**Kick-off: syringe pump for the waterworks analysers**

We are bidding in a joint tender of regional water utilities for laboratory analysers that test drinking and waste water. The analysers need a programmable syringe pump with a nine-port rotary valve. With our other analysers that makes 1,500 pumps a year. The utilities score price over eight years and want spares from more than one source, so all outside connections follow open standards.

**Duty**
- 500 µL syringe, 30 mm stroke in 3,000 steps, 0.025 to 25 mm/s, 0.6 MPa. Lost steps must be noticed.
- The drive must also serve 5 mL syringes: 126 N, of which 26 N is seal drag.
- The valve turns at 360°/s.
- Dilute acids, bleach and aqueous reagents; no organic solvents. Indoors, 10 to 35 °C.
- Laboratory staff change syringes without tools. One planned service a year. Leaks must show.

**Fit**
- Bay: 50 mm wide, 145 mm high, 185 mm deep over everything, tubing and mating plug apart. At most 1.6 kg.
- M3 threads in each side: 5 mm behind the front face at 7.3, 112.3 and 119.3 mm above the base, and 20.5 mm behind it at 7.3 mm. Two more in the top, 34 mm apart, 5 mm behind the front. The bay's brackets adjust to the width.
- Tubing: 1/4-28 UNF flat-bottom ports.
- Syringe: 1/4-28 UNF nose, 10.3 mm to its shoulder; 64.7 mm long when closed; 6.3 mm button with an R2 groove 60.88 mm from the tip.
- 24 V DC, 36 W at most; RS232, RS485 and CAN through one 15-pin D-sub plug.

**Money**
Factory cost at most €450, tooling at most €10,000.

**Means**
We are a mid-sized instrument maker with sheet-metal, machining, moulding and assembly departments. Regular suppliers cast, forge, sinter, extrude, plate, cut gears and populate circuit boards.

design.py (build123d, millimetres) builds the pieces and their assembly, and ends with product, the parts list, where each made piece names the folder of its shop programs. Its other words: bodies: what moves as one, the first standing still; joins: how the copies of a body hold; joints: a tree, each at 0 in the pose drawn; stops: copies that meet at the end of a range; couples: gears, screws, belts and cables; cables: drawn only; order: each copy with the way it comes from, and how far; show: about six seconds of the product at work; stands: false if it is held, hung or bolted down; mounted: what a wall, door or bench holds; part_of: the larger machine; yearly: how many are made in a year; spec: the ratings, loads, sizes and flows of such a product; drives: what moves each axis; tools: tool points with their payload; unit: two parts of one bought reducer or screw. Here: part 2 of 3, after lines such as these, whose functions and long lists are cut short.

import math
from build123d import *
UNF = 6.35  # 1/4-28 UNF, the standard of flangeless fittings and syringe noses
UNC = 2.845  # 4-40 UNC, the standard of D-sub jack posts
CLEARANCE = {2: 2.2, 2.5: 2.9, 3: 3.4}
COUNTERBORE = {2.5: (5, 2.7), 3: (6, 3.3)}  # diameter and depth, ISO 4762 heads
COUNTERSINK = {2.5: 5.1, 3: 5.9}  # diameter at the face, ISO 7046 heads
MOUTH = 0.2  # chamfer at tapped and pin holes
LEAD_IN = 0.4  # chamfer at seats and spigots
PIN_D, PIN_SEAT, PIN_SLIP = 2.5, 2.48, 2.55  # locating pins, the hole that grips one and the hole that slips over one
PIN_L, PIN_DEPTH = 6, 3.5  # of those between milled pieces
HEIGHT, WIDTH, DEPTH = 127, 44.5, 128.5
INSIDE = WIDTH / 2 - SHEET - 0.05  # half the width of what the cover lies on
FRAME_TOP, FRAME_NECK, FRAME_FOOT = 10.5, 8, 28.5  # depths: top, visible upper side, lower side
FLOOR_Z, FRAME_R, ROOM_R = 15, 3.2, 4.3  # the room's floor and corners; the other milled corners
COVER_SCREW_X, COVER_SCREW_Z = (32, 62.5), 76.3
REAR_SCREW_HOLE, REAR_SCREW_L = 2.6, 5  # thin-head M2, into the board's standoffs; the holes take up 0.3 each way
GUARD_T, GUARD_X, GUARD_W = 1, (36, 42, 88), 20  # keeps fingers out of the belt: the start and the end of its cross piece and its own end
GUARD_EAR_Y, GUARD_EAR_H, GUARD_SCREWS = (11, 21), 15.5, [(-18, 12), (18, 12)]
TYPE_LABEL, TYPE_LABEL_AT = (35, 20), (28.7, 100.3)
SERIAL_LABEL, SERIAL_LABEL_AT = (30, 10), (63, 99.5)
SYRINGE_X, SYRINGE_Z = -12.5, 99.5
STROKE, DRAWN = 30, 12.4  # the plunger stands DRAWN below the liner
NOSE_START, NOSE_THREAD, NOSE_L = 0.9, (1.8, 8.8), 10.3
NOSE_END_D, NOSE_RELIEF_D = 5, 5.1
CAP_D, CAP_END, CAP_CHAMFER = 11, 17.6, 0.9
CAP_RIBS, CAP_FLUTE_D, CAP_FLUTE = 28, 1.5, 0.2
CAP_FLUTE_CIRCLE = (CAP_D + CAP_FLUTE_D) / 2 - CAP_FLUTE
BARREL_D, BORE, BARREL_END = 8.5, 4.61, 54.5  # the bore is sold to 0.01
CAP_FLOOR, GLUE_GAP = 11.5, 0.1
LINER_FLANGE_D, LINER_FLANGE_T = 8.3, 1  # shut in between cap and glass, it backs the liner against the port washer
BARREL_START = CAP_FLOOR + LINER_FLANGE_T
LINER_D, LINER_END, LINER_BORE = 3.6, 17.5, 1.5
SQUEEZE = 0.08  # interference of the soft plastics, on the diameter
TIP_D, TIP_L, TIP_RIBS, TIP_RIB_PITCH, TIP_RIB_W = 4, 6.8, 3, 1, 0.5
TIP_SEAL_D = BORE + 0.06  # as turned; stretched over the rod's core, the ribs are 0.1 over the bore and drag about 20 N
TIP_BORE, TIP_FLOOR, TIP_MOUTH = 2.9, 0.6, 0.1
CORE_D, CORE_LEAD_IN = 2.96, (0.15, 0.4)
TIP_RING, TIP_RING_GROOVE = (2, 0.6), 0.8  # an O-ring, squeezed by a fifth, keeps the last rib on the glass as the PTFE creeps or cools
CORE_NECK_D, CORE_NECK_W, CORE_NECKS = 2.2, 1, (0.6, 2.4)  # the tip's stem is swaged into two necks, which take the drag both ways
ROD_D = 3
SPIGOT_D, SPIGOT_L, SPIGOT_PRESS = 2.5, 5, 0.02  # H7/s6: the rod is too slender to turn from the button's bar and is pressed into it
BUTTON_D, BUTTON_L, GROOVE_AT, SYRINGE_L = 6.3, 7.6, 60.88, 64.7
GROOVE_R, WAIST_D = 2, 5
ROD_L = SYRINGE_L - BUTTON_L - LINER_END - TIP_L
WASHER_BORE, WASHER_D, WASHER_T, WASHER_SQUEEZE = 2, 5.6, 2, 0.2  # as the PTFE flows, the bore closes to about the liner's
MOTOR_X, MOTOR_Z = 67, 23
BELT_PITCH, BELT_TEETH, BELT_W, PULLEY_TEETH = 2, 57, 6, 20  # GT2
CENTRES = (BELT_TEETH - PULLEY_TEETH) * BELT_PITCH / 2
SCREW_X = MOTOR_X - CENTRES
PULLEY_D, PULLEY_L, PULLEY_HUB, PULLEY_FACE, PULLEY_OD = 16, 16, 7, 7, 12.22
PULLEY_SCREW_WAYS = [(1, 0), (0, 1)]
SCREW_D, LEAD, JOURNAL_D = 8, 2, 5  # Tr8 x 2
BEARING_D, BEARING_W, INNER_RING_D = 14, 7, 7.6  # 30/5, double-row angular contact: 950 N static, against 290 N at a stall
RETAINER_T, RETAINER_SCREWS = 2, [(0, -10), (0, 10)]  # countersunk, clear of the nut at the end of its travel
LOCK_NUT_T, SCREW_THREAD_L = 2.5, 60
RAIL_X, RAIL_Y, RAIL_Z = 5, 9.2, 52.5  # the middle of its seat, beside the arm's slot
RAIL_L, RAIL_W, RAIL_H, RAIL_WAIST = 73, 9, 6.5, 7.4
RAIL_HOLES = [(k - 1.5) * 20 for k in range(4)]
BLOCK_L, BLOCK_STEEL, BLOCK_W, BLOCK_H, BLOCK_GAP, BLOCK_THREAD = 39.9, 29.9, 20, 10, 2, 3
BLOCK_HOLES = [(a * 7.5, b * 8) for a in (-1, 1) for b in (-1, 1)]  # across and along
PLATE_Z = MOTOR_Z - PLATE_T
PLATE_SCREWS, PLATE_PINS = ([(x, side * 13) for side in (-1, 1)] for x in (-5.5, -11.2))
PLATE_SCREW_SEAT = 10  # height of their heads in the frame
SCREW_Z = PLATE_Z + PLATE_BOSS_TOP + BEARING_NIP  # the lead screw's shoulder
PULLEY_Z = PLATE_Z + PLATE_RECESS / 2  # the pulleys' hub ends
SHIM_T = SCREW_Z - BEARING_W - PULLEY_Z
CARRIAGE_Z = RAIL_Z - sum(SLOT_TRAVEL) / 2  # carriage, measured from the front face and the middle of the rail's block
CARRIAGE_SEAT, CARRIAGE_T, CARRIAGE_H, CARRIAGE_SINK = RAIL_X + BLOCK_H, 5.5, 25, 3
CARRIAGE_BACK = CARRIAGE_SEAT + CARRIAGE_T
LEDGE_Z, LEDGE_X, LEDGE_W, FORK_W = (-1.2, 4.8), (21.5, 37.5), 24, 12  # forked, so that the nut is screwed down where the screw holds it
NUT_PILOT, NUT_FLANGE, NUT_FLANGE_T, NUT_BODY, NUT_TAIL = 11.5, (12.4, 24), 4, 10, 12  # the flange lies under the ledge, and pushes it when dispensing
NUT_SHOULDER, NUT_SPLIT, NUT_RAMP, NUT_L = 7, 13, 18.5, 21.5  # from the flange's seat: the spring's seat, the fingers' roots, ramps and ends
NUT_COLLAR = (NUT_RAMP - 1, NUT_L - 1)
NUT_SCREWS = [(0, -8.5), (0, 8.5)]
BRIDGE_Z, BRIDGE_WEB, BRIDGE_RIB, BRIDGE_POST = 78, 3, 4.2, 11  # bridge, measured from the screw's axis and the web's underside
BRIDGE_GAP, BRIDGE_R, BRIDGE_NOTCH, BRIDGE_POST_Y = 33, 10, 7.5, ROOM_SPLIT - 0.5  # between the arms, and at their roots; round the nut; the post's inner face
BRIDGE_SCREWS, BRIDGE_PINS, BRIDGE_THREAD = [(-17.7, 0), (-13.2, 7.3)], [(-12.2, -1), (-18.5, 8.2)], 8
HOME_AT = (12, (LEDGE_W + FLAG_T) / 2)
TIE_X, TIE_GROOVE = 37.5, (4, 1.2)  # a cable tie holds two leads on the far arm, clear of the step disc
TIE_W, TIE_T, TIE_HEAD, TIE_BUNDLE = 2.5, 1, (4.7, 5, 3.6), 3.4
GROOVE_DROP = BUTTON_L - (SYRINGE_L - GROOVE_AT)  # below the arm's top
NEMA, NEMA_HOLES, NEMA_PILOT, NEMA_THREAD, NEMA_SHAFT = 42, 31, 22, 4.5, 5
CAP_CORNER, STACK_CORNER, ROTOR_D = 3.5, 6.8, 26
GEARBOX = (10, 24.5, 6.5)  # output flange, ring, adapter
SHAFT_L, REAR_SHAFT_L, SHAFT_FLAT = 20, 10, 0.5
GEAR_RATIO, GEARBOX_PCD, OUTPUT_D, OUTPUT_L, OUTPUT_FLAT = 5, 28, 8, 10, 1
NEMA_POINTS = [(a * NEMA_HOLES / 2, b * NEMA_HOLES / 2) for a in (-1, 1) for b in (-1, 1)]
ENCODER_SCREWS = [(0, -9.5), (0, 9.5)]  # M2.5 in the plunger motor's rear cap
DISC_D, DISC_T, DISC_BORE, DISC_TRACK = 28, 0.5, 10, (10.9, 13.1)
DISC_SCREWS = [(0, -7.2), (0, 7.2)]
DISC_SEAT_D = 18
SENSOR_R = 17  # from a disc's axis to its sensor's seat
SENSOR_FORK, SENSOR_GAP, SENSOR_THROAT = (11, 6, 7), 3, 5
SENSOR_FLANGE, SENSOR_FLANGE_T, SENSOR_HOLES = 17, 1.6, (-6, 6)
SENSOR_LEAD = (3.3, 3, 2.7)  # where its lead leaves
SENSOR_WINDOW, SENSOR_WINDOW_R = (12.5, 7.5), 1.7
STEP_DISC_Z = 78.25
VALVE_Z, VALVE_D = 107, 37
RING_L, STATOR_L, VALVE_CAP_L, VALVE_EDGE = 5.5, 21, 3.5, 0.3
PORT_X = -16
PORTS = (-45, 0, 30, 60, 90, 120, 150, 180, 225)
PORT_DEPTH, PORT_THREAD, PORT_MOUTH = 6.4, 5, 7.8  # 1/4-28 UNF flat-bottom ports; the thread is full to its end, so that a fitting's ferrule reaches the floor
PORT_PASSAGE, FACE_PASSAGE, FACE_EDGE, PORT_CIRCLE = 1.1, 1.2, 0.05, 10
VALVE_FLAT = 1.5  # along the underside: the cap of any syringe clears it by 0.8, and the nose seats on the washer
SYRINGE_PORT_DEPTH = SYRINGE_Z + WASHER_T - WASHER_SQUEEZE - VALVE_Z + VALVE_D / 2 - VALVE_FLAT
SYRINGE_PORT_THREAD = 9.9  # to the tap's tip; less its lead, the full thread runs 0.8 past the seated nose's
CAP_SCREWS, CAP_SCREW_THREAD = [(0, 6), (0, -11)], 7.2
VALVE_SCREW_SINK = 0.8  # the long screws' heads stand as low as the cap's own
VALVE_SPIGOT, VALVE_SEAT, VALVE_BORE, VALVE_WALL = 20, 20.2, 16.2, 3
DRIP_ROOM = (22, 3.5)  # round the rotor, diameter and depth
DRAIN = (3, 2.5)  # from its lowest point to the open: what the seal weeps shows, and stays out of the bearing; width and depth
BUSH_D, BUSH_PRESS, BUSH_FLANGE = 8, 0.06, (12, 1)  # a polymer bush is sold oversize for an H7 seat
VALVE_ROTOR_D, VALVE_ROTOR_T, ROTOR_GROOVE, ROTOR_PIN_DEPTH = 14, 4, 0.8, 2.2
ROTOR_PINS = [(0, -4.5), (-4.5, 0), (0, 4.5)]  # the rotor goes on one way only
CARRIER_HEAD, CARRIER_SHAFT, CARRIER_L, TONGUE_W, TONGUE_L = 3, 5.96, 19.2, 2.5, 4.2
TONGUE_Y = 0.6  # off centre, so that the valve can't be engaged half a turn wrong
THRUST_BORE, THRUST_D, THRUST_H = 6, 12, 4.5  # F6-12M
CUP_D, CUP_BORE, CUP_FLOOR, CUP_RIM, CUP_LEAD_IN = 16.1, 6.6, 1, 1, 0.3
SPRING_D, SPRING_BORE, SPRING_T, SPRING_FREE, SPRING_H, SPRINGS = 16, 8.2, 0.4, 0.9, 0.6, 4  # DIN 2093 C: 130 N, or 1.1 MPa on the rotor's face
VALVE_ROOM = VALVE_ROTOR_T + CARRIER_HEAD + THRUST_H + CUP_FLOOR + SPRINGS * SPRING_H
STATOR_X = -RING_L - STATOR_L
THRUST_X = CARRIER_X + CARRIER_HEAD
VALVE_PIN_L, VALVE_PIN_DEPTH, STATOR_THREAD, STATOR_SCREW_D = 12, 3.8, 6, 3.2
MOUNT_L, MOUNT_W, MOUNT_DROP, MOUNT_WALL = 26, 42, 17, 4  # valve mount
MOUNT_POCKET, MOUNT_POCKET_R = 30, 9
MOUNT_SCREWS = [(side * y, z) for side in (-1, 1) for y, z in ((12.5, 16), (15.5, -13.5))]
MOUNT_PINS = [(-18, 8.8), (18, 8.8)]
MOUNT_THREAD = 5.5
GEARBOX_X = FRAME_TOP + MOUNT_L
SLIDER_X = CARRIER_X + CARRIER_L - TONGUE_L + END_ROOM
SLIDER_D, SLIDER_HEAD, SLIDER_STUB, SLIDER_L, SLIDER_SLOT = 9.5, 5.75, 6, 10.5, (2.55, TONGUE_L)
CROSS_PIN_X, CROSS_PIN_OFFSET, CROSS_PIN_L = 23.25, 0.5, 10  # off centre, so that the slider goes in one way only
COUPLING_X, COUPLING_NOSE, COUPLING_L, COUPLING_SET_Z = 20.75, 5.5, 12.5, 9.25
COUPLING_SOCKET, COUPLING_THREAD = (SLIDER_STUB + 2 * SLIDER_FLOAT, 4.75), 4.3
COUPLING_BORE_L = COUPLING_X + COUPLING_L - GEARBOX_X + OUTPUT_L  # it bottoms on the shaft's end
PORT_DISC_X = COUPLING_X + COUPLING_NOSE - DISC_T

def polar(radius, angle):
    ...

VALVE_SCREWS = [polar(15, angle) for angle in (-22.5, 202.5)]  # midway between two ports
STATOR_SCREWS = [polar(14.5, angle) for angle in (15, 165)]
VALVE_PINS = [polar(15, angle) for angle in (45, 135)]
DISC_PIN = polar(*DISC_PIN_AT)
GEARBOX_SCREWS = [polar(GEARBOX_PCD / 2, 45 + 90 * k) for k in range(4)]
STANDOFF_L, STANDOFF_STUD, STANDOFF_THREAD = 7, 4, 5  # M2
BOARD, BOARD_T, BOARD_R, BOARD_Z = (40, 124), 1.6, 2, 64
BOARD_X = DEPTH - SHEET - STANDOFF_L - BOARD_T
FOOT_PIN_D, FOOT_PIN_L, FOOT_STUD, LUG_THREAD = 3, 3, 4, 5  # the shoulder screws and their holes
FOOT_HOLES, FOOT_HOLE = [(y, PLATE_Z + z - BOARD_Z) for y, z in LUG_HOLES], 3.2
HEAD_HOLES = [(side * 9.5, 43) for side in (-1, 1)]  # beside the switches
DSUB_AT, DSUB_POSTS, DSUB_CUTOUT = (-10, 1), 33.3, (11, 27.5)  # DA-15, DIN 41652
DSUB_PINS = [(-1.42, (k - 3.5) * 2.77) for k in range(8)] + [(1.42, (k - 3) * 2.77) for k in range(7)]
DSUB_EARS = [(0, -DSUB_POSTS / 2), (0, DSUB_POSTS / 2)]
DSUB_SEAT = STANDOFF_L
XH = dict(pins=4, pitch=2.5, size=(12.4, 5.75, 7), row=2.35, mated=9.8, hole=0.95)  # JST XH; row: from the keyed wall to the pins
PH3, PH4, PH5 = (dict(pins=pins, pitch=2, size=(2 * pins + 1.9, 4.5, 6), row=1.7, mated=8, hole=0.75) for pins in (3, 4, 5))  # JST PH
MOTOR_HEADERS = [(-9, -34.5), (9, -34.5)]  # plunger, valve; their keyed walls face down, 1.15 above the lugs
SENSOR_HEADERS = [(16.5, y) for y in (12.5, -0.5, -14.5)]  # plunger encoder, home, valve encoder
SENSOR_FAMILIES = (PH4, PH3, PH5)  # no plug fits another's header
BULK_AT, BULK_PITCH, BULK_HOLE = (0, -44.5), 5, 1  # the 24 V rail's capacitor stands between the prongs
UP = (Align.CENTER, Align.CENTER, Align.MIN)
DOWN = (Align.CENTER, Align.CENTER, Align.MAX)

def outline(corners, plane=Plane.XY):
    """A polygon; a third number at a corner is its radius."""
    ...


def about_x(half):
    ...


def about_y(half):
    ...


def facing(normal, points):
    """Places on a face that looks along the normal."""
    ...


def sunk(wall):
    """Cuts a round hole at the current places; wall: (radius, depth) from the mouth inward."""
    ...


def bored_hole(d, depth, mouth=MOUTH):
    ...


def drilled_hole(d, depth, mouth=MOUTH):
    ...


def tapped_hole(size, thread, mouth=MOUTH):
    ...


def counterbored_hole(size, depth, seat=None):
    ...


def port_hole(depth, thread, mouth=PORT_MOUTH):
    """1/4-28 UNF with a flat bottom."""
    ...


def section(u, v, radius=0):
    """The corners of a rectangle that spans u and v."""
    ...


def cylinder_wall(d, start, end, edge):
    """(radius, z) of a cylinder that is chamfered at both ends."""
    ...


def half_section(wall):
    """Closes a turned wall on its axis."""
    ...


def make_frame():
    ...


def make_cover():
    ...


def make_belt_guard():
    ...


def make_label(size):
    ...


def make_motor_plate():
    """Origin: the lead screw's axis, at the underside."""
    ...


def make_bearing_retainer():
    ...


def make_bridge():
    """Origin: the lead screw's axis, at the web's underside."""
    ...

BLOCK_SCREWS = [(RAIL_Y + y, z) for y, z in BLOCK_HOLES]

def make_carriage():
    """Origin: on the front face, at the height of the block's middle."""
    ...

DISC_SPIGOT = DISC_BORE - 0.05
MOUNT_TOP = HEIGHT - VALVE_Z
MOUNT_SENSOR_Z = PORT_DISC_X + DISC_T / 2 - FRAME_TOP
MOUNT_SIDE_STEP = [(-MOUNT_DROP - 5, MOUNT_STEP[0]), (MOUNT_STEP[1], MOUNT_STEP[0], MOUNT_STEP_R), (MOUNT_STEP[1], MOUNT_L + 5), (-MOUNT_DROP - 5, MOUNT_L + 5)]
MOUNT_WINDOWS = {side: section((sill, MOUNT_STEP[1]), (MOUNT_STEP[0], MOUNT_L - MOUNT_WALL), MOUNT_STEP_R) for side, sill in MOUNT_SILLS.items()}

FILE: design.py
def make_valve_mount():
    with BuildPart() as mount:
        with Locations((0, -MOUNT_DROP, 0)):
            Box(MOUNT_W, MOUNT_DROP + MOUNT_TOP, MOUNT_L, align=(Align.CENTER, Align.MIN, Align.MIN))
        with BuildSketch():
            RectangleRounded(MOUNT_POCKET, MOUNT_POCKET, MOUNT_POCKET_R)
        extrude(amount=MOUNT_L - MOUNT_WALL, mode=Mode.SUBTRACT)
        for side in (-1, 1):
            extrude(outline(MOUNT_SIDE_STEP, Plane.YZ.offset(side * SENSOR_R)), MOUNT_W, dir=(side, 0, 0), mode=Mode.SUBTRACT)
            extrude(outline(MOUNT_WINDOWS[side], Plane.YZ), MOUNT_W, dir=(side, 0, 0), mode=Mode.SUBTRACT)
        with Locations((0, 0, MOUNT_L)):
            bored_hole(NEMA_PILOT, MOUNT_WALL, LEAD_IN)
            with Locations(*GEARBOX_SCREWS):
                Hole(CLEARANCE[3] / 2, MOUNT_WALL)
        with BuildSketch(Plane((SENSOR_R, 0, MOUNT_SENSOR_Z), (0, 0, 1), (1, 0, 0))):
            RectangleRounded(*SENSOR_WINDOW, SENSOR_WINDOW_R)
        extrude(amount=-SENSOR_R, mode=Mode.SUBTRACT)
        with facing((1, 0, 0), [(SENSOR_R, y, MOUNT_SENSOR_Z) for y in SENSOR_HOLES]):
            bored_hole(2, 4)
        with facing((0, 0, -1), [(x, y, 0) for x, y in MOUNT_SCREWS]):
            tapped_hole(3, MOUNT_THREAD)
        with facing((0, 0, -1), [(x, y, 0) for x, y in MOUNT_PINS]):
            drilled_hole(PIN_SEAT, PIN_DEPTH)
    return mount.part


COUPLING_WALL = [(DISC_SPIGOT / 2 - LEAD_IN, 0), (DISC_SPIGOT / 2, LEAD_IN), (DISC_SPIGOT / 2, COUPLING_NOSE), *cylinder_wall(DISC_SEAT_D, COUPLING_NOSE, COUPLING_L, MOUTH)]


def make_coupling():
    with BuildPart() as coupling:
        revolve(half_section(COUPLING_WALL), Axis.Z)
        with Locations((0, 0, COUPLING_L)):
            bored_hole(OUTPUT_D, COUPLING_BORE_L, LEAD_IN)
        with facing((0, 0, -1), [(0, 0, 0)]):
            bored_hole(*COUPLING_SOCKET)
        with facing((0, 0, -1), [(x, y, COUPLING_NOSE) for x, y in DISC_SCREWS]):
            tapped_hole(2, COUPLING_THREAD, 0)
        with facing((0, 0, -1), [(*DISC_PIN, COUPLING_NOSE)]):
            drilled_hole(PIN_SEAT, PIN_DEPTH, 0)
        with facing((0, 1, 0), [(CROSS_PIN_OFFSET, 0, CROSS_PIN_X - COUPLING_X)]):
            Hole(PIN_SEAT / 2)
        with facing((1, 0, 0), [(DISC_SEAT_D / 2, 0, COUPLING_SET_Z)]):
            Hole(1.5, DISC_SEAT_D / 2)
    return coupling.part


SLIDER_WALL = [*cylinder_wall(SLIDER_D, 0, SLIDER_HEAD, MOUTH), (SLIDER_STUB / 2, SLIDER_HEAD), (SLIDER_STUB / 2, SLIDER_L - MOUTH), (SLIDER_STUB / 2 - MOUTH, SLIDER_L)]


def make_coupling_slider():
    with BuildPart() as slider:
        revolve(half_section(SLIDER_WALL), Axis.Z)
        width, depth = SLIDER_SLOT
        slot = about_y([(width / 2 + LEAD_IN, 0), (width / 2, LEAD_IN), (width / 2, depth)])
        extrude(outline([(TONGUE_Y + y, z) for y, z in slot], Plane.YZ), SLIDER_D, both=True, mode=Mode.SUBTRACT)
        with facing((0, 1, 0), [(CROSS_PIN_OFFSET, 0, CROSS_PIN_X - SLIDER_X)]):
            Hole(PIN_SLIP / 2)
    return slider.part


FLAT_Y = VALVE_FLAT - VALVE_D / 2


def valve_flat():
    """What the flat takes off stator, body and cap."""
    return outline(section((-VALVE_D / 2, VALVE_D / 2), (-VALVE_D, FLAT_Y)))


STATOR_WALL = cylinder_wall(VALVE_D, 0, STATOR_L, VALVE_EDGE)
PORT_Z, SYRINGE_PORT_Z = PORT_X - STATOR_X, SYRINGE_X - STATOR_X
FACE_HOLES = [polar(PORT_CIRCLE / 2, angle) for angle in PORTS]
FACE_HOLE_DEPTH, CENTRE_HOLE_DEPTH = STATOR_L - PORT_Z + 0.6, STATOR_L - SYRINGE_PORT_Z
PORT_PASSAGE_DEPTH, SYRINGE_PASSAGE_DEPTH = (VALVE_D - PORT_CIRCLE) / 2, 0.7 - FLAT_Y


def make_valve_stator():
    """The sealing face is finished after all holes, and lapped."""
    with BuildPart() as stator:
        revolve(half_section(STATOR_WALL), Axis.Z)
        extrude(valve_flat(), STATOR_L, dir=(0, 0, 1), mode=Mode.SUBTRACT)
        for angle in PORTS:
            with facing((*polar(1, angle), 0), [(*polar(VALVE_D / 2, angle), PORT_Z)]):
                port_hole(PORT_DEPTH, PORT_THREAD)
                Hole(PORT_PASSAGE / 2, PORT_PASSAGE_DEPTH)
        with facing((0, -1, 0), [(0, FLAT_Y, SYRINGE_PORT_Z)]):
            port_hole(SYRINGE_PORT_DEPTH, SYRINGE_PORT_THREAD, UNF + 2 * MOUTH)
            drilled_hole(LINER_BORE, SYRINGE_PASSAGE_DEPTH, 0)
        with Locations((0, 0, STATOR_L)):  # the sealing face
            drilled_hole(FACE_PASSAGE, CENTRE_HOLE_DEPTH, FACE_EDGE)
            with Locations(*FACE_HOLES):
                drilled_hole(FACE_PASSAGE, FACE_HOLE_DEPTH, FACE_EDGE)
            with Locations(*VALVE_SCREWS):
                Hole(STATOR_SCREW_D / 2, STATOR_L)
            with Locations(*VALVE_PINS):
                drilled_hole(PIN_SLIP, VALVE_PIN_DEPTH)
            with Locations(*STATOR_SCREWS):
                tapped_hole(2.5, STATOR_THREAD)
        with facing((0, 0, -1), [(x, y, 0) for x, y in CAP_SCREWS]):
            tapped_hole(2.5, CAP_SCREW_THREAD)
    return stator.part


VALVE_CAP_WALL = cylinder_wall(VALVE_D, 0, VALVE_CAP_L, VALVE_EDGE)


def make_valve_cap():
    with BuildPart() as cap:
        revolve(half_section(VALVE_CAP_WALL), Axis.Z)
        extrude(valve_flat(), VALVE_CAP_L, dir=(0, 0, 1), mode=Mode.SUBTRACT)
        with facing((0, 0, -1), [(x, y, 0) for x, y in VALVE_SCREWS]):
            counterbored_hole(3, VALVE_CAP_L, VALVE_SCREW_SINK)
        with Locations(*CAP_SCREWS):
            Hole(CLEARANCE[2.5] / 2)
    return cap.part


BODY_L = VALVE_ROOM + VALVE_WALL
BODY_WALL = [*cylinder_wall(VALVE_D, 0, RING_L, VALVE_EDGE), (VALVE_SPIGOT / 2, RING_L), (VALVE_SPIGOT / 2, BODY_L - 0.6), (VALVE_SPIGOT / 2 - 0.6, BODY_L)]
BODY_HOLLOW = [(DRIP_ROOM[0] / 2 + MOUTH, 0), (DRIP_ROOM[0] / 2, MOUTH), (DRIP_ROOM[0] / 2, DRIP_ROOM[1]), (VALVE_BORE / 2 + LEAD_IN, DRIP_ROOM[1]),
               (VALVE_BORE / 2, DRIP_ROOM[1] + LEAD_IN), (VALVE_BORE / 2, VALVE_ROOM)]


def make_valve_body():
    with BuildPart() as body:
        revolve(half_section(BODY_WALL), Axis.Z)
        extrude(valve_flat(), RING_L, dir=(0, 0, 1), mode=Mode.SUBTRACT)
        Box(DRAIN[0], VALVE_D / 2, DRAIN[1], align=(Align.CENTER, Align.MAX, Align.MIN), mode=Mode.SUBTRACT)
        with facing((0, 0, -1), [(0, 0, 0)]):
            sunk(BODY_HOLLOW)
        with Locations((0, 0, BODY_L)):
            bored_hole(BUSH_D, VALVE_WALL, 0.3)
        with Locations((0, 0, RING_L)):
            with Locations(*VALVE_SCREWS):
                Hole(CLEARANCE[3] / 2, RING_L)
            with Locations(*VALVE_PINS):
                bored_hole(PIN_SEAT, RING_L)
            with Locations(*STATOR_SCREWS):
                counterbored_hole(2.5, RING_L)
    return body.part


ROTOR_WALL = cylinder_wall(VALVE_ROTOR_D, 0, VALVE_ROTOR_T, LEAD_IN)


def make_valve_rotor():
    with BuildPart() as rotor:
        revolve(half_section(ROTOR_WALL), Axis.Z)
        with BuildSketch():  # joins the central hole to one port
            with Locations((PORT_CIRCLE / 4, 0)):
                SlotCenterToCenter(PORT_CIRCLE / 2, FACE_PASSAGE)
        extrude(amount=ROTOR_GROOVE, mode=Mode.SUBTRACT)
        with Locations(*[(x, y, VALVE_ROTOR_T) for x, y in ROTOR_PINS]):
            bored_hole(PIN_D, ROTOR_PIN_DEPTH)
    return rotor.part


CARRIER_WALL = [*cylinder_wall(VALVE_ROTOR_D, 0, CARRIER_HEAD, MOUTH), (CARRIER_SHAFT / 2, CARRIER_HEAD), (CARRIER_SHAFT / 2, CARRIER_L - LEAD_IN), (CARRIER_SHAFT / 2 - LEAD_IN, CARRIER_L)]


def make_rotor_carrier():
    with BuildPart() as carrier:
        revolve(half_section(CARRIER_WALL), Axis.Z)
        with Locations(*[(0, TONGUE_Y + side * (TONGUE_W + CARRIER_SHAFT) / 2, CARRIER_L) for side in (-1, 1)]):
            Box(VALVE_ROTOR_D, CARRIER_SHAFT, TONGUE_L, align=DOWN, mode=Mode.SUBTRACT)
        with facing((0, 0, -1), [(x, y, 0) for x, y in ROTOR_PINS]):
            bored_hole(PIN_SEAT, CARRIER_HEAD)
    return carrier.part


CUP_WALL, CUP_SEAT = cylinder_wall(CUP_D, 0, CUP_RIM + CUP_FLOOR, MOUTH), THRUST_D + 0.2


def make_spring_cup():
    with BuildPart() as cup:
        revolve(half_section(CUP_WALL), Axis.Z)
        Hole(CUP_BORE / 2)
        with facing((0, 0, -1), [(0, 0, 0)]):
            bored_hole(CUP_SEAT, CUP_RIM, CUP_LEAD_IN)
    return cup.part


# ================================================================ syringe; cap and liner have their origin at its tip
CAP_WALL = [(CAP_D / 2 - CAP_CHAMFER, -CAP_END), (CAP_D / 2, CAP_CHAMFER - CAP_END), (CAP_D / 2, -NOSE_L - VALVE_EDGE), (CAP_D / 2 - VALVE_EDGE, -NOSE_L),
            (NOSE_RELIEF_D / 2, -NOSE_L), (NOSE_RELIEF_D / 2, -NOSE_THREAD[1]), (UNF / 2, -NOSE_THREAD[1]), (UNF / 2, -NOSE_THREAD[0]), (NOSE_END_D / 2, -NOSE_START)]
CAP_BORE = BARREL_D + GLUE_GAP


def make_syringe_cap():
    with BuildPart() as cap:
        revolve(half_section(CAP_WALL), Axis.Z)
        with BuildSketch(Plane.XY.offset(-CAP_END)):
            with PolarLocations(CAP_FLUTE_CIRCLE, CAP_RIBS):
                Circle(CAP_FLUTE_D / 2)
        extrude(amount=CAP_END - NOSE_L, mode=Mode.SUBTRACT)
        Hole(LINER_D / 2)
        with Locations((0, 0, -CAP_FLOOR)):
            Cylinder(CAP_BORE / 2, CAP_END, align=DOWN, mode=Mode.SUBTRACT)
    return cap.part


LINER_R = (LINER_D + SQUEEZE) / 2
LINER_WALL = [(TIP_SEAL_D / 2 - 0.3, -LINER_END), (TIP_SEAL_D / 2, 0.5 - LINER_END), (TIP_SEAL_D / 2, -BARREL_START), (LINER_FLANGE_D / 2, -BARREL_START),
              (LINER_FLANGE_D / 2, -CAP_FLOOR), (LINER_R, -CAP_FLOOR), (LINER_R, -0.3), (LINER_R - MOUTH, 0)]


def make_syringe_liner():
    with BuildPart() as liner:
        revolve(half_section(LINER_WALL), Axis.Z)
        Hole(LINER_BORE / 2)
    return liner.part


def make_port_washer():
    """As fitted: the liner's end is pressed into it."""
    with BuildPart() as washer:
        with Locations((0, 0, -WASHER_SQUEEZE)):
            Cylinder(WASHER_D / 2, WASHER_T, align=UP)
        revolve(half_section(LINER_WALL[-2:]), Axis.Z, mode=Mode.SUBTRACT)
        Hole(WASHER_BORE / 2)
    return washer.part


TIP_GROOVES = [-k * TIP_RIB_PITCH for k in range(1, TIP_RIBS)]  # their lower sides
TIP_LAND = (TIP_RIBS - 1) * TIP_RIB_PITCH + TIP_RIB_W
CORE_L, TIP_RING_Z = TIP_L - TIP_FLOOR, TIP_L - TIP_LAND + TIP_RIB_W / 2  # from the stem's end


def tip_wall(stem):
    return [(stem / 2 - TIP_MOUTH, -TIP_L), (stem / 2, TIP_MOUTH - TIP_L), (stem / 2, -TIP_LAND), (TIP_SEAL_D / 2, -TIP_LAND), (TIP_SEAL_D / 2, -0.15), (TIP_SEAL_D / 2 - 0.15, 0)]


def ribbed_cup(stem):
    """The plunger's tip with a plain bore."""
    with BuildPart() as cup:
        revolve(half_section(tip_wall(stem)), Axis.Z)
        with BuildSketch(Plane.XZ):
            with Locations(*[(TIP_D / 2, z) for z in TIP_GROOVES]):
                Rectangle(1, TIP_RIB_PITCH - TIP_RIB_W, align=Align.MIN)
        revolve(axis=Axis.Z, mode=Mode.SUBTRACT)
        with facing((0, 0, -1), [(0, 0, -TIP_L)]):
            bored_hole(TIP_BORE, CORE_L, TIP_MOUTH)
    return cup.part


def make_plunger_tip():
    """As swaged onto the rod. Origin: the wetted face."""
    with BuildPart() as tip:
        add(ribbed_cup(TIP_D))
        with BuildSketch(Plane.XZ):
            with Locations(*[(CORE_NECK_D / 2, z - TIP_L) for z in CORE_NECKS]):
                Rectangle((TIP_BORE - CORE_NECK_D) / 2, CORE_NECK_W, align=Align.MIN)
        revolve(axis=Axis.Z)
    return tip.part


def make_tip_ring():
    bore, cord = TIP_RING
    with BuildPart() as ring:
        Torus((bore + cord) / 2, cord / 2)
    return ring.part


SPIGOT_R = (SPIGOT_D + SPIGOT_PRESS) / 2
ROD_WALL = [(SPIGOT_R - MOUTH, -ROD_L - SPIGOT_L), (SPIGOT_R, 0.5 - ROD_L - SPIGOT_L), (SPIGOT_R, -ROD_L), (ROD_D / 2, -ROD_L), (ROD_D / 2, 0),
            (CORE_D / 2, 0), (CORE_D / 2, CORE_L - CORE_LEAD_IN[1]), (CORE_D / 2 - CORE_LEAD_IN[0], CORE_L)]
CORE_GROOVES = [(TIP_RING[0] / 2, TIP_RING_Z - TIP_RING_GROOVE / 2, TIP_RING_Z + TIP_RING_GROOVE / 2), *[(CORE_NECK_D / 2, z, z + CORE_NECK_W) for z in CORE_NECKS[::-1]]]  # floor and flanks


def make_plunger_rod():
    """Origin: the core's root, at the tip's end."""
    with BuildPart() as rod:
        revolve(half_section(ROD_WALL), Axis.Z)
        for floor, *flanks in CORE_GROOVES:
            revolve(outline(section((floor, ROD_D), flanks), Plane.XZ), Axis.Z, mode=Mode.SUBTRACT)
    return rod.part


BUTTON_WALL = cylinder_wall(BUTTON_D, -BUTTON_L, 0, LEAD_IN)
BUTTON_BORE_L, BUTTON_MOUTH = SPIGOT_L + 0.8, 0.1


def make_plunger_button():
    with BuildPart() as button:
        revolve(half_section(BUTTON_WALL), Axis.Z)
        with Locations((0, 0, -GROOVE_DROP)):
            Torus(WAIST_D / 2 + GROOVE_R, GROOVE_R, mode=Mode.SUBTRACT)
        drilled_hole(SPIGOT_D, BUTTON_BORE_L, BUTTON_MOUTH)
    return button.part


def make_barrel():
    with BuildPart() as barrel:
        Cylinder(BARREL_D / 2, BARREL_END - BARREL_START, align=UP)
        chamfer(barrel.edges().sort_by(Axis.Z)[0], 0.5)
        with facing((0, 0, -1), [(0, 0, 0)]):
            bored_hole(BORE, BARREL_END - BARREL_START, 0.5)
    return barrel.part


# ================================================================ controller
def header_pins(family):
    return [(k - (family["pins"] - 1) / 2) * family["pitch"] for k in range(family["pins"])]


def make_control_board():
    with BuildPart() as board:
        with BuildSketch():
            RectangleRounded(*BOARD, BOARD_R)
            with Locations(*FOOT_HOLES):
                Circle(FOOT_HOLE / 2, mode=Mode.SUBTRACT)
            with Locations(*HEAD_HOLES):
                Circle(CLEARANCE[2] / 2, mode=Mode.SUBTRACT)
            with Locations(*[(DSUB_AT[0] + x, DSUB_AT[1] + y) for x, y in DSUB_EARS]):
                Circle(3.2 / 2, mode=Mode.SUBTRACT)
            with Locations(*[(DSUB_AT[0] + x, DSUB_AT[1] + y) for x, y in DSUB_PINS]):
                Circle(1 / 2, mode=Mode.SUBTRACT)
            with Locations(*[(x + pin, y) for x, y in MOTOR_HEADERS for pin in header_pins(XH)]):
                Circle(XH["hole"] / 2, mode=Mode.SUBTRACT)
            with Locations(*[(x, y + pin) for (x, y), family in zip(SENSOR_HEADERS, SENSOR_FAMILIES) for pin in header_pins(family)]):
                Circle(PH4["hole"] / 2, mode=Mode.SUBTRACT)
            with Locations(*[(BULK_AT[0], BULK_AT[1] + side * BULK_PITCH / 2) for side in (-1, 1)]):
                Circle(BULK_HOLE / 2, mode=Mode.SUBTRACT)
        extrude(amount=BOARD_T)
    return board.part


def d_shape(width, length, radius):
    """The D of a D-sub: its sides lean 10 degrees."""
    lean = width / 2 * math.tan(math.radians(10))
    return about_x([(-width / 2, length / 2 + lean, radius), (width / 2, length / 2 - lean, radius)])


def make_connector_shell():
    """Origin: on the board, between the posts."""
    flange, shell = 0.8, 6
    with BuildPart() as part:
        with BuildSketch(Plane.XY.offset(DSUB_SEAT - flange)):
            RectangleRounded(12.5, 39.2, 1)
        extrude(amount=flange)
        extrude(outline(d_shape(9.2, 25.3, 2.9), Plane.XY.offset(DSUB_SEAT)), shell, dir=(0, 0, 1))
        extrude(outline(d_shape(8.4, 24.5, 2.5), Plane.XY.offset(DSUB_SEAT - flange)), shell + flange, dir=(0, 0, 1), mode=Mode.SUBTRACT)
        for side in (-1, 1):  # grounding dimples
            with BuildSketch(Plane.YZ.offset(side * 9.2 / 2)):
                with Locations(*[(k * 3.8, DSUB_SEAT + 2.6) for k in range(-2, 3)]):
                    SlotOverall(3.6, 2, rotation=90)
            extrude(amount=-side * 0.25, mode=Mode.SUBTRACT)
        with Locations(*DSUB_EARS):  # threaded bushes and board locks
            Cylinder(2.6, DSUB_SEAT - flange, align=UP)
            Cylinder(1.55, BOARD_T + 1.4, align=DOWN)
            with Locations((0, 0, DSUB_SEAT)):
                Cylinder(UNC / 2, 5.5, align=DOWN, mode=Mode.SUBTRACT)
    return part.part


def make_connector_insert():
    with BuildPart() as insert:
        extrude(outline(d_shape(10.4, 25.8, 2.5)), DSUB_SEAT - 0.8, dir=(0, 0, 1))
        extrude(outline(d_shape(8.4, 24.5, 2.5)), DSUB_SEAT, dir=(0, 0, 1))
        with Locations(*DSUB_PINS):
            Cylinder(0.5, DSUB_SEAT + 5, align=UP)
            Cylinder(0.4, BOARD_T + 1.4, align=DOWN)
    return insert.part

def make_jack_post():
    with BuildPart() as post:
        with BuildSketch():
            RegularPolygon(4.75 / 2, 6, major_radius=False, rotation=15)
        extrude(amount=4.8)
        revolve(half_section([(3, 0), (3, 4.2), (2.3, 4.8)]), Axis.Z, mode=Mode.INTERSECT)
        Cylinder(UNC / 2, 5, align=DOWN)
        with Locations((0, 0, 4.8)):
            bored_hole(UNC, 4)
    return post.part


def make_header(family):
    """Origin: on the board, in the middle of the row of pins, which lies nearer to the keyed wall at -y."""
    length, width, height = family["size"]
    with BuildPart() as header:
        with Locations((0, width / 2 - family["row"])):
            Box(length, width, height, align=UP)
            with Locations((0, 0, 2)):
                Box(length - 1.4, width - 1.4, height, align=UP, mode=Mode.SUBTRACT)
                with Locations((0, -width / 2)):  # keyway
                    Box(3, 2, height, align=UP, mode=Mode.SUBTRACT)
        with Locations(*[(x, 0, -BOARD_T - 1.4) for x in header_pins(family)]):
            Cylinder(family["hole"] / 2 - 0.1, BOARD_T + 0.4 + height, align=UP)
    return header.part


def make_plug(family):
    length, width, height = family["size"]
    with BuildPart() as plug:
        with Locations((0, width / 2 - family["row"])):
            with Locations((0, 0, 2)):
                Box(length - 1.4, width - 1.4, family["mated"] - 2, align=UP)
                with Locations((0, 0.5 - width / 2)):  # key
                    Box(2.8, 1, family["mated"] - 2, align=UP)
            with Locations((0, 0, family["mated"])):  # finger grip
                Box(length, width - 1.4, 0.8, align=DOWN)
        with Locations(*[(x, 0, 2) for x in header_pins(family)]):
            Cylinder(family["hole"] / 2 - 0.1, height - 2.5, align=UP, mode=Mode.SUBTRACT)
    return plug.part


def make_optical_switch():
    """Origin: its seat; the fork points down and the beam runs along x."""
    with BuildPart() as switch:
        Box(SENSOR_FORK[0], SENSOR_FLANGE, SENSOR_FLANGE_T, align=UP)
        chamfer(switch.edges().filter_by(Axis.Z), 1.5)
        Box(*SENSOR_FORK, align=DOWN)
        with Locations((0, 0, SENSOR_THROAT - SENSOR_FORK[2])):
            Box(SENSOR_GAP, SENSOR_FLANGE, SENSOR_THROAT, align=DOWN, mode=Mode.SUBTRACT)
        Box(10, 2 * SENSOR_LEAD[1], SENSOR_LEAD[2] + 1.2, align=UP)
        with Locations(*[(0, y) for y in SENSOR_HOLES]):
            Hole(CLEARANCE[2] / 2)
    return switch.part


def make_cable_tie():
    """Origin: as the bridge's."""
    y0, y1, z0, z1 = BRIDGE_GAP / 2, INSIDE - TIE_GROOVE[1], -BRIDGE_RIB, BRIDGE_WEB + TIE_BUNDLE
    with BuildPart() as tie:
        with BuildSketch(Plane.YZ.offset(TIE_X)):
            with Locations(((y0 + y1) / 2, (z0 + z1) / 2)):
                RectangleRounded(y1 - y0 + 2 * TIE_T, z1 - z0 + 2 * TIE_T, TIE_T)
                Rectangle(y1 - y0, z1 - z0, mode=Mode.SUBTRACT)
        extrude(amount=TIE_W / 2, both=True)
        with Locations((TIE_X, (y0 + y1) / 2, z1)):
            Box(*TIE_HEAD, align=UP)
    return tie.part


# ================================================================ motors; origin on the mounting face, shaft along +z, leads at +x
def motor_block(top, length, corner):
    with BuildPart() as block:
        with Locations((0, 0, top)):
            Box(NEMA, NEMA, length, align=DOWN)
        chamfer(block.edges().filter_by(Axis.Z), corner)
        fillet(block.edges().filter_by(Axis.Z), 3)
    return block.part


def make_motor_front(lengths, tapped):
    with BuildPart() as cap:
        add(motor_block(0, lengths[0], CAP_CORNER))
        chamfer(cap.faces().sort_by(Axis.Z)[-1].edges(), 0.3)
        Cylinder(NEMA_PILOT / 2, 2, align=UP)
        Hole(NEMA_SHAFT / 2 + 0.05)
        if tapped:
            with Locations(*NEMA_POINTS):
                Hole(1.5, NEMA_THREAD)
    return cap.part


def make_motor_stack(lengths):
    with BuildPart() as stack:
        add(motor_block(-lengths[0], lengths[1], STACK_CORNER))
        Hole(ROTOR_D / 2 + 0.2)
        with BuildSketch(Plane.XZ):  # lines between the laminations
            with Locations(*[(side * NEMA / 2, -lengths[0] - k) for side in (-1, 1) for k in range(1, math.ceil(lengths[1]))]):
                Polygon((0.08, 0), (0, 0.3), (-0.08, 0), (0, -0.3), align=None)
        lines = extrude(amount=NEMA / 2, both=True, mode=Mode.SUBTRACT)
        add(lines.rotate(Axis.Z, 90), mode=Mode.SUBTRACT)
    return stack.part


def make_motor_rear(lengths, tapped):
    end = -sum(lengths)
    with BuildPart() as cap:
        add(motor_block(end + lengths[2], lengths[2], CAP_CORNER))
        chamfer(cap.faces().sort_by(Axis.Z)[0].edges(), 0.3)
        Hole(NEMA_SHAFT / 2 + 0.05)
        with Locations((NEMA / 2, 0, end + lengths[2] / 2)):  # grommet
            Box(2, 7, 4.5)
        with facing((0, 0, -1), [(x, y, end) for x, y in NEMA_POINTS]):  # the tie screws lie in these
            Hole(2.8, 1.5)
        if tapped:
            with facing((0, 0, -1), [(x, y, end) for x, y in ENCODER_SCREWS]):
                Hole(1.25, NEMA_THREAD)
    return cap.part


def make_motor_rotor(lengths, front, rear):
    end = -sum(lengths) - rear
    with BuildPart() as rotor:
        revolve(half_section(cylinder_wall(NEMA_SHAFT, end, front, 0.3)), Axis.Z)
        with Locations((0, 0, -lengths[0] - 0.1)):
            Cylinder(ROTOR_D / 2, lengths[1] - 0.2, align=DOWN)
        if rear:  # flats for the pulley and the encoder's hub
            with Locations((NEMA_SHAFT / 2, 0, front)):
                Box(2 * SHAFT_FLAT, NEMA_SHAFT, 2 * (front - 4), mode=Mode.SUBTRACT)
            with Locations((-NEMA_SHAFT / 2, 0, end)):
                Box(2 * SHAFT_FLAT, NEMA_SHAFT, 2 * (rear - 1.5), mode=Mode.SUBTRACT)
    return rotor.part


def make_gearbox_flange():
    with BuildPart() as flange:
        revolve(half_section(cylinder_wall(NEMA, -GEARBOX[0], 0, LEAD_IN) + [(NEMA_PILOT / 2 - 0.02, 0), (NEMA_PILOT / 2 - 0.02, 1.6), (NEMA_PILOT / 2 - 0.4, 2)]), Axis.Z)
        Hole(OUTPUT_D / 2 + 0.05)
        with Locations(*GEARBOX_SCREWS):
            Hole(1.5, 6)
    return flange.part


def make_gearbox_ring():
    with BuildPart() as ring:
        revolve(half_section(cylinder_wall(NEMA, -sum(GEARBOX[:2]), -GEARBOX[0], LEAD_IN)), Axis.Z)
        Hole(17)
    return ring.part


def make_gearbox_adapter():
    with BuildPart() as adapter:
        add(motor_block(-sum(GEARBOX[:2]), GEARBOX[2], CAP_CORNER))
        chamfer(adapter.faces().sort_by(Axis.Z)[0].edges(), 0.3)
        Hole(NEMA_PILOT / 2)
    return adapter.part


def make_gearbox_output():
    """The planet carrier with its shaft; the flat faces -y."""
    with BuildPart() as output:
        revolve(half_section([(16, -sum(GEARBOX[:2]) + 1), (16, -GEARBOX[0] - 0.1), (OUTPUT_D / 2, -GEARBOX[0] - 0.1), (OUTPUT_D / 2, OUTPUT_L - LEAD_IN), (OUTPUT_D / 2 - LEAD_IN, OUTPUT_L)]), Axis.Z)
        with facing((0, 0, -1), [(0, 0, -sum(GEARBOX[:2]))]):
            Hole(NEMA_SHAFT / 2 + 0.5, 15)
        with Locations((0, -OUTPUT_D / 2, OUTPUT_L)):
            Box(OUTPUT_D, 2 * OUTPUT_FLAT, 2 * (OUTPUT_L - 3), mode=Mode.SUBTRACT)
    return output.part


# ================================================================ bought drive parts
SCREW_FOOT = PULLEY_Z - PULLEY_L - LOCK_NUT_T - 0.5 - SCREW_Z


def make_lead_screw():
    """Origin: the shoulder on the bearing; the nut steadies the free end."""
    r = JOURNAL_D / 2
    with BuildPart() as screw:
        revolve(half_section([(r - 0.5, SCREW_FOOT), (r, SCREW_FOOT + 0.5), (r, 0), *cylinder_wall(SCREW_D, 0, SCREW_THREAD_L, 0.5)]), Axis.Z)
        with Locations((r, 0, PULLEY_Z - PULLEY_HUB / 2 - SCREW_Z)):
            Box(2 * SHAFT_FLAT, JOURNAL_D, 5, mode=Mode.SUBTRACT)
    return screw.part


def make_lead_nut():
    """Origin: the flange's seat; the flange has two brass inserts."""
    with BuildPart() as nut:
        with BuildSketch():
            Circle(NUT_FLANGE[1] / 2)
            Rectangle(*NUT_FLANGE, mode=Mode.INTERSECT)
            with Locations(*NUT_SCREWS):
                Circle(2.5 / 2, mode=Mode.SUBTRACT)
        extrude(amount=-NUT_FLANGE_T)
        revolve(half_section([(NUT_PILOT / 2, 0), (NUT_PILOT / 2, NUT_SHOULDER), (NUT_BODY / 2, NUT_SHOULDER), (NUT_BODY / 2, NUT_RAMP), (NUT_BODY / 2 + 0.6, NUT_L)]), Axis.Z)
        with Locations((0, 0, NUT_SPLIT)):  # slits part three fingers
            with PolarLocations(NUT_BODY / 2, 3):
                Box(NUT_BODY / 2, 0.8, NUT_L, align=UP, mode=Mode.SUBTRACT)
        Hole(SCREW_D / 2)
    return nut.part


def make_nut_collar():
    """The spring drives it up the ramps, which closes the fingers on the screw."""
    start, end = NUT_COLLAR
    with BuildPart() as collar:
        revolve(outline([(NUT_BODY / 2, start), (NUT_TAIL / 2, start), (NUT_TAIL / 2, end), (NUT_BODY / 2 + 0.4, end), (NUT_BODY / 2, NUT_RAMP)], Plane.XZ), Axis.Z)
    return collar.part


def make_ring(bore, d, length, edge=0.0):
    with BuildPart() as ring:
        Cylinder(d / 2, length, align=UP)
        if edge:
            chamfer(ring.edges().filter_by(GeomType.CIRCLE), edge)
        Hole(bore / 2)
    return ring.part


def make_valve_bush():
    """Origin: under the flange; the body goes down into its seat."""
    r, (flange, thickness) = (BUSH_D + BUSH_PRESS) / 2, BUSH_FLANGE
    with BuildPart() as bush:
        revolve(half_section([(r - 0.3, -VALVE_WALL), (r, 0.3 - VALVE_WALL), (r, 0), (flange / 2, 0), (flange / 2, thickness)]), Axis.Z)
        Hole(THRUST_BORE / 2)
    return bush.part


def rail_section(play):
    """The rail across its length, grown by the play."""
    edge, waist, h = RAIL_W / 2 + play, RAIL_WAIST / 2 + play, RAIL_H
    return outline(about_y([(edge, -play), (edge, 0.45 * h), (waist, 0.58 * h), (waist, 0.68 * h), (edge, 0.8 * h), (edge, 0.95 * h + play), (edge - 0.05 * h, h + play)]), Plane.XZ)


def make_guide_rail():
    """Origin: the middle of its underside; it runs along y."""
    with BuildPart() as rail:
        extrude(rail_section(0), RAIL_L / 2, both=True)
        with Locations(*[(0, y, RAIL_H) for y in RAIL_HOLES]):
            CounterBoreHole(3.5 / 2, 6 / 2, 3.5)
    return rail.part


def make_guide_block():
    """Origin: as the rail's, with the block at mid-travel."""
    with BuildPart() as block:
        with Locations((0, 0, BLOCK_GAP)):
            Box(BLOCK_W, BLOCK_STEEL, BLOCK_H - BLOCK_GAP, align=UP)
            Box(BLOCK_W - 0.6, BLOCK_L, BLOCK_H - BLOCK_GAP - 0.4, align=UP)  # end caps with their wipers
        extrude(rail_section(0.03), BLOCK_L, both=True, mode=Mode.SUBTRACT)
        with Locations(*[(x, y, BLOCK_H) for x, y in BLOCK_HOLES]):
            Hole(1.5, BLOCK_THREAD)
    return block.part


def make_pulley(flanged):
    """Origin: the hub's end; the set screws lie along x and y. The belt slides off over the end that has no flange."""
    with BuildPart() as pulley:
        Cylinder(PULLEY_D / 2, PULLEY_HUB + 1, align=UP)
        with BuildSketch(Plane.XY.offset(PULLEY_HUB + 1)):
            Circle(PULLEY_OD / 2)
            with PolarLocations(PULLEY_OD / 2, PULLEY_TEETH):
                RectangleRounded(1.6, 1.4, 0.5, mode=Mode.SUBTRACT)
        extrude(amount=PULLEY_FACE)
        if flanged:
            with Locations((0, 0, PULLEY_L)):
                Cylinder(PULLEY_D / 2, 1, align=DOWN)
        Hole(NEMA_SHAFT / 2)
        for way in PULLEY_SCREW_WAYS:
            with facing((*way, 0), [(0, 0, PULLEY_HUB / 2)]):
                Cylinder(1.5, PULLEY_D / 2, align=UP, mode=Mode.SUBTRACT)
    return pulley.part


def make_belt():
    """Origin: the first pulley's axis, in the belt's middle."""
    radius, land, back, tooth = PULLEY_TEETH * BELT_PITCH / (2 * math.pi), 0.254, 0.376, 0.7
    pitch_line = [(CENTRES, lambda s: (s, -radius, 0)), (math.pi * radius, lambda s: (CENTRES + radius * math.sin(s / radius), -radius * math.cos(s / radius), math.degrees(s / radius)))]
    teeth = []
    for k in range(BELT_TEETH):
        second, s = divmod(k * BELT_PITCH + 1, CENTRES + math.pi * radius)
        x, y, turn = pitch_line[0][1](s) if s < CENTRES else pitch_line[1][1](s - CENTRES)
        teeth.append(Location((CENTRES - x, -y), turn + 180) if second else Location((x, y), turn))
    with BuildPart() as belt:
        with BuildSketch():
            with Locations((CENTRES / 2, 0)):
                SlotCenterToCenter(CENTRES, 2 * (radius + back))
                SlotCenterToCenter(CENTRES, 2 * (radius - land), mode=Mode.SUBTRACT)
            with Locations(*teeth):
                Polygon((-0.6, 0), (0.6, 0), (0.5, land + 0.45), (0.2, land + tooth), (-0.2, land + tooth), (-0.5, land + 0.45), align=None)
        extrude(amount=BELT_W / 2, both=True)
    return belt.part


def make_thrust_race(bore):
    with BuildPart() as race:
        Cylinder(THRUST_D / 2, 1.4, align=UP)
        Hole(bore / 2)
        with Locations((0, 0, THRUST_H / 2)):
            Torus((THRUST_BORE + THRUST_D) / 4, 1.01, mode=Mode.SUBTRACT)
    return race.part


def make_thrust_balls():
    with BuildPart() as balls:
        Cylinder(THRUST_D / 2 - 0.1, 0.8)
        Hole(THRUST_BORE / 2 + 0.1)
        with PolarLocations((THRUST_BORE + THRUST_D) / 4, 9):
            Sphere(1)
    return balls.part


def make_disc_spring():
    """As fitted: pressed from SPRING_FREE to SPRING_H."""
    with BuildPart() as spring:
        revolve(outline([(SPRING_D / 2, 0), (SPRING_D / 2, SPRING_T), (SPRING_BORE / 2, SPRING_H), (SPRING_BORE / 2, SPRING_H - SPRING_T)], Plane.XZ), Axis.Z)
    return spring.part


# ================================================================ fasteners
def shank(d, length):
    return [(0.38 * d, -length), (d / 2, 0.12 * d - length)]


def cross_recess(top, width, depth):
    with Locations((0, 0, top)):
        for turn in (45, 135):
            blade = Face(Wire.make_polygon([(-width / 2, -width / 8, 0), (width / 2, -width / 8, 0), (width / 6, -width / 8, -depth), (-width / 6, -width / 8, -depth)]))
            add(Solid.extrude(blade, (0, width / 4, 0)).rotate(Axis.Z, turn), mode=Mode.SUBTRACT)


def make_cap_screw(d, length):
    """ISO 4762"""
    head, key = {2.5: (4.5, 2), 3: (5.5, 2.5)}[d]
    with BuildPart() as screw:
        revolve(half_section(shank(d, length) + [(d / 2, 0), (head / 2, 0), (head / 2, 0.9 * d), (head / 2 - 0.08 * d, d)]), Axis.Z)
        with BuildSketch(Plane.XY.offset(d)):
            RegularPolygon(key / 2, 6, major_radius=False)
        extrude(amount=-0.55 * d, mode=Mode.SUBTRACT)
    return screw.part


def make_pan_screw(d, length):
    """ISO 7045"""
    head, height = {2: (4, 1.6), 2.5: (5, 2.1), 3: (5.6, 2.4)}[d]
    with BuildPart() as screw:
        revolve(half_section(shank(d, length) + [(d / 2, 0), (head / 2, 0), (head / 2, height, 0.54 * height)]), Axis.Z)
        cross_recess(height, 0.56 * head, 0.6 * height)
    return screw.part


def make_countersunk_screw(d, length):
    """ISO 7046"""
    head, sink = {2.5: 4.7, 3: 5.5}[d], COUNTERSINK[d]
    with BuildPart() as screw:
        revolve(half_section(shank(d, length) + [(d / 2, (d - sink) / 2), (head / 2, (head - sink) / 2), (head / 2, 0)]), Axis.Z)
        cross_recess(0, 0.58 * head, 0.53 * d)
    return screw.part


def make_thin_head_screw():
    """M2"""
    head, height = 4.5, 0.5
    with BuildPart() as screw:
        revolve(half_section(shank(2, REAR_SCREW_L) + [(1, 0), (head / 2, 0), (head / 2, height, 0.3)]), Axis.Z)
        cross_recess(height, 2, 1)
    return screw.part


def make_shoulder_screw():
    """M2; origin: the shoulder's seat."""
    head, height, key = 5, 2, 2
    with BuildPart() as screw:
        revolve(half_section(shank(2, FOOT_STUD) + [(1, 0), (FOOT_PIN_D / 2, 0), (FOOT_PIN_D / 2, FOOT_PIN_L), *cylinder_wall(head, FOOT_PIN_L, FOOT_PIN_L + height, 0.1)]), Axis.Z)
        with BuildSketch(Plane.XY.offset(FOOT_PIN_L + height)):
            RegularPolygon(key / 2, 6, major_radius=False)
        extrude(amount=-0.7 * height, mode=Mode.SUBTRACT)
    return screw.part


def make_set_screw(d, length):
    """ISO 4026"""
    with BuildPart() as screw:
        revolve(half_section(shank(d, length) + [(d / 2, 0)]), Axis.Z)
        with BuildSketch():
            RegularPolygon(d / 4, 6, major_radius=False)
        extrude(amount=-0.39 * length, mode=Mode.SUBTRACT)
    return screw.part


def make_pin(d, length, edge=None):
    with BuildPart() as pin:
        revolve(half_section(cylinder_wall(d, 0, length, edge or d / 10)), Axis.Z)
    return pin.part


def make_nut(d, flats, height):
    """ISO 4032 and ISO 4035"""
    with BuildPart() as nut:
        with BuildSketch():
            RegularPolygon(flats / 2, 6, major_radius=False)
        extrude(amount=height)
        revolve(half_section(cylinder_wall(1.16 * flats, 0, height, 0.075 * flats)), Axis.Z, mode=Mode.INTERSECT)
        Hole(d / 2)
    return nut.part


def make_standoff():
    """M2, 4 across flats; origin: the face that the stud comes from."""
    with BuildPart() as standoff:
        with BuildSketch():
            RegularPolygon(4 / 2, 6, major_radius=False)
        extrude(amount=STANDOFF_L)
        revolve(half_section(shank(2, STANDOFF_STUD) + [(1, 0)]), Axis.Z)
        with Locations((0, 0, STANDOFF_L)):
            bored_hole(2, STANDOFF_THREAD)
    return standoff.part


# ================================================================ places
def rearward(x, y, z):
    """A piece's z points to the rear, its x along y and its y up."""
    return Plane((x, y, z), (0, 1, 0), (1, 0, 0)).location


def forward(x, y, z):
    return Plane((x, y, z), (0, 0, -1), (-1, 0, 0)).location


def downward(x, y, z):
    return Location((x, y, z), (180, 0, 0))


def sideways(side, x, y, z):
    return Plane((x, side * y, z), (1, 0, 0), (0, side, 0)).location


PLUNGER_TOP = SYRINGE_Z - LINER_END - DRAWN
NUT_Z = CARRIAGE_Z + LEDGE_Z[0]
BELT_Z = PULLEY_Z - PULLEY_HUB - 1 - PULLEY_FACE / 2
SPRING_X = THRUST_X + THRUST_H + CUP_FLOOR
CAP_X = STATOR_X - VALVE_CAP_L
SCREW_TURN = 2.5 * 360 / PULLEY_TEETH  # both set screws face rearward, clear of the pads; the half tooth suits the belt's odd count
PULLEY_AXES = [Location((SCREW_X, 0, 0), (0, 0, SCREW_TURN)), Location((MOTOR_X, 0, 0))]
PULLEY_SCREW_PLACES = [rearward(NEMA_SHAFT / 2 - SHAFT_FLAT + 5, 0, PULLEY_Z - PULLEY_HUB / 2), sideways(-1, 0, NEMA_SHAFT / 2 + 5, PULLEY_Z - PULLEY_HUB / 2)]
PLUNGER_MOTOR_AT = downward(MOTOR_X, 0, MOTOR_Z)
GEARBOX_AT = forward(GEARBOX_X, 0, VALVE_Z)
VALVE_MOTOR_AT = forward(GEARBOX_X + sum(GEARBOX), 0, VALVE_Z)
CONNECTOR_AT = rearward(BOARD_X + BOARD_T, DSUB_AT[0], BOARD_Z + DSUB_AT[1])
SWITCH_PLACES = [Plane((MOTOR_X + SENSOR_R, 0, STEP_DISC_Z + DISC_T / 2), (0, 0, -1), (1, 0, 0)).location,
                 Location((SCREW_X + HOME_AT[0], HOME_AT[1], BRIDGE_Z + BRIDGE_WEB), (0, 0, -90)),
                 sideways(1, PORT_DISC_X + DISC_T / 2, SENSOR_R, VALVE_Z)]
MOTOR_HEADER_PLACES = [Plane((BOARD_X, x, BOARD_Z + y), (0, -1, 0), (-1, 0, 0)).location for x, y in MOTOR_HEADERS]
SENSOR_HEADER_PLACES = [forward(BOARD_X, x, BOARD_Z + y) for x, y in SENSOR_HEADERS]

if __name__ == "__main__":
    sides = (-1, 1)
    cap_screw_12, cap_screw_8, small_cap_screw, nut_screw, arm_screw, block_screw = (make_cap_screw(*size) for size in ((3, 12), (3, 8), (2.5, 8), (2.5, 10), (3, 10), (3, 5)))
    disc_screw, m2_screw, valve_screw, lid_screw, small_screw = (make_pan_screw(*size) for size in ((2, 3), (2, 4), (3, 35), (2.5, 10), (2.5, 6)))
    cover_screw, retainer_screw, rear_screw = make_countersunk_screw(3, 6), make_countersunk_screw(2.5, 6), make_thin_head_screw()
    set_screw, jack_post, standoff, standoff_nut, shoulder_screw = make_set_screw(3, 5), make_jack_post(), make_standoff(), make_nut(2, 4, 1.6), make_shoulder_screw()
    dowel, valve_pin, short_pin = make_pin(PIN_D, PIN_L), make_pin(PIN_D, VALVE_PIN_L), make_pin(PIN_D, 5)
    disc_spring, switch, motor_header, motor_plug = make_disc_spring(), make_optical_switch(), make_header(XH), make_plug(XH)
    head = COUNTERBORE[3][1]
    assembly = Compound(children=[
        Location() * make_frame(),  # Frame-1
        Location() * make_cover(),  # Cover-1
        Location() * make_belt_guard(),  # Belt guard-1
        *[rearward(FRAME_FOOT + GUARD_T, y, z) * small_screw for y, z in GUARD_SCREWS],  # Guard screw
        *[sideways(side, x, WIDTH / 2, COVER_SCREW_Z) * cover_screw for side in sides for x in COVER_SCREW_X],  # Cover screw
        sideways(-1, TYPE_LABEL_AT[0], WIDTH / 2, TYPE_LABEL_AT[1]) * make_label(TYPE_LABEL),  # Type label-1
        sideways(-1, SERIAL_LABEL_AT[0], WIDTH / 2, SERIAL_LABEL_AT[1]) * make_label(SERIAL_LABEL),  # Serial label-1

        Location((SCREW_X, 0, PLATE_Z)) * make_motor_plate(),  # Motor plate-1
        *[downward(SCREW_X + x, y, PLATE_SCREW_SEAT) * cap_screw_12 for x, y in PLATE_SCREWS],  # Plate screw
        *[Location((SCREW_X + x, y, FLOOR_Z - PIN_L / 2)) * dowel for x, y in PLATE_PINS],  # Plate pin
        Location((SCREW_X, 0, BRIDGE_Z)) * make_bridge(),  # Bridge-1
        *[forward(head, y, BRIDGE_Z + z) * cap_screw_12 for y, z in BRIDGE_SCREWS],  # Bridge screw
        *[rearward(FRAME_NECK - PIN_L / 2, y, BRIDGE_Z + z) * dowel for y, z in BRIDGE_PINS],  # Bridge pin
        Location((SCREW_X, 0, SCREW_Z - BEARING_W)) * make_ring(INNER_RING_D + 0.1, BEARING_D, BEARING_W, 0.3),  # Screw bearing outer-1
        Location((SCREW_X, 0, SCREW_Z - BEARING_W)) * make_ring(JOURNAL_D, INNER_RING_D, BEARING_W),  # Screw bearing inner-1
        Location((SCREW_X, 0, SCREW_Z)) * make_bearing_retainer(),  # Bearing retainer-1
        *[Location((SCREW_X + x, y, SCREW_Z + RETAINER_T)) * retainer_screw for x, y in RETAINER_SCREWS],  # Retainer screw
        PULLEY_AXES[0] * Location((0, 0, SCREW_Z)) * make_lead_screw(),  # Lead screw-1
        Location((SCREW_X, 0, PULLEY_Z)) * make_ring(JOURNAL_D, 7, SHIM_T),  # Bearing shim-1
        PULLEY_AXES[0] * downward(0, 0, PULLEY_Z) * make_pulley(True),  # Pulley-1
        PULLEY_AXES[1] * downward(0, 0, PULLEY_Z) * make_pulley(False),  # Motor pulley-1
        *[axis * place * set_screw for axis in PULLEY_AXES for place in PULLEY_SCREW_PLACES],  # Pulley set screw
        downward(SCREW_X, 0, PULLEY_Z - PULLEY_L) * make_nut(JOURNAL_D, 8, LOCK_NUT_T),  # Lock nut-1
        Location((SCREW_X, 0, BELT_Z)) * make_belt(),  # Belt-1

        rearward(RAIL_X, RAIL_Y, RAIL_Z) * make_guide_rail(),  # Guide rail-1
        *[rearward(RAIL_X + RAIL_H - 3.5, RAIL_Y, RAIL_Z + z) * cap_screw_8 for z in RAIL_HOLES],  # Rail screw
        rearward(RAIL_X, RAIL_Y, CARRIAGE_Z) * make_guide_block(),  # Guide block-1
        Location((0, 0, CARRIAGE_Z)) * make_carriage(),  # Carriage-1
        *[rearward(CARRIAGE_BACK - CARRIAGE_SINK, y, CARRIAGE_Z + z) * block_screw for y, z in BLOCK_SCREWS],  # Block screw
        Location((SCREW_X, 0, NUT_Z)) * make_lead_nut(),  # Lead nut-1
        Location((SCREW_X, 0, NUT_Z)) * make_nut_collar(),  # Nut collar-1
        Location((SCREW_X, 0, NUT_Z + NUT_SHOULDER)) * make_ring(NUT_BODY + 0.2, NUT_TAIL - 0.6, NUT_COLLAR[0] - NUT_SHOULDER),  # Nut spring-1
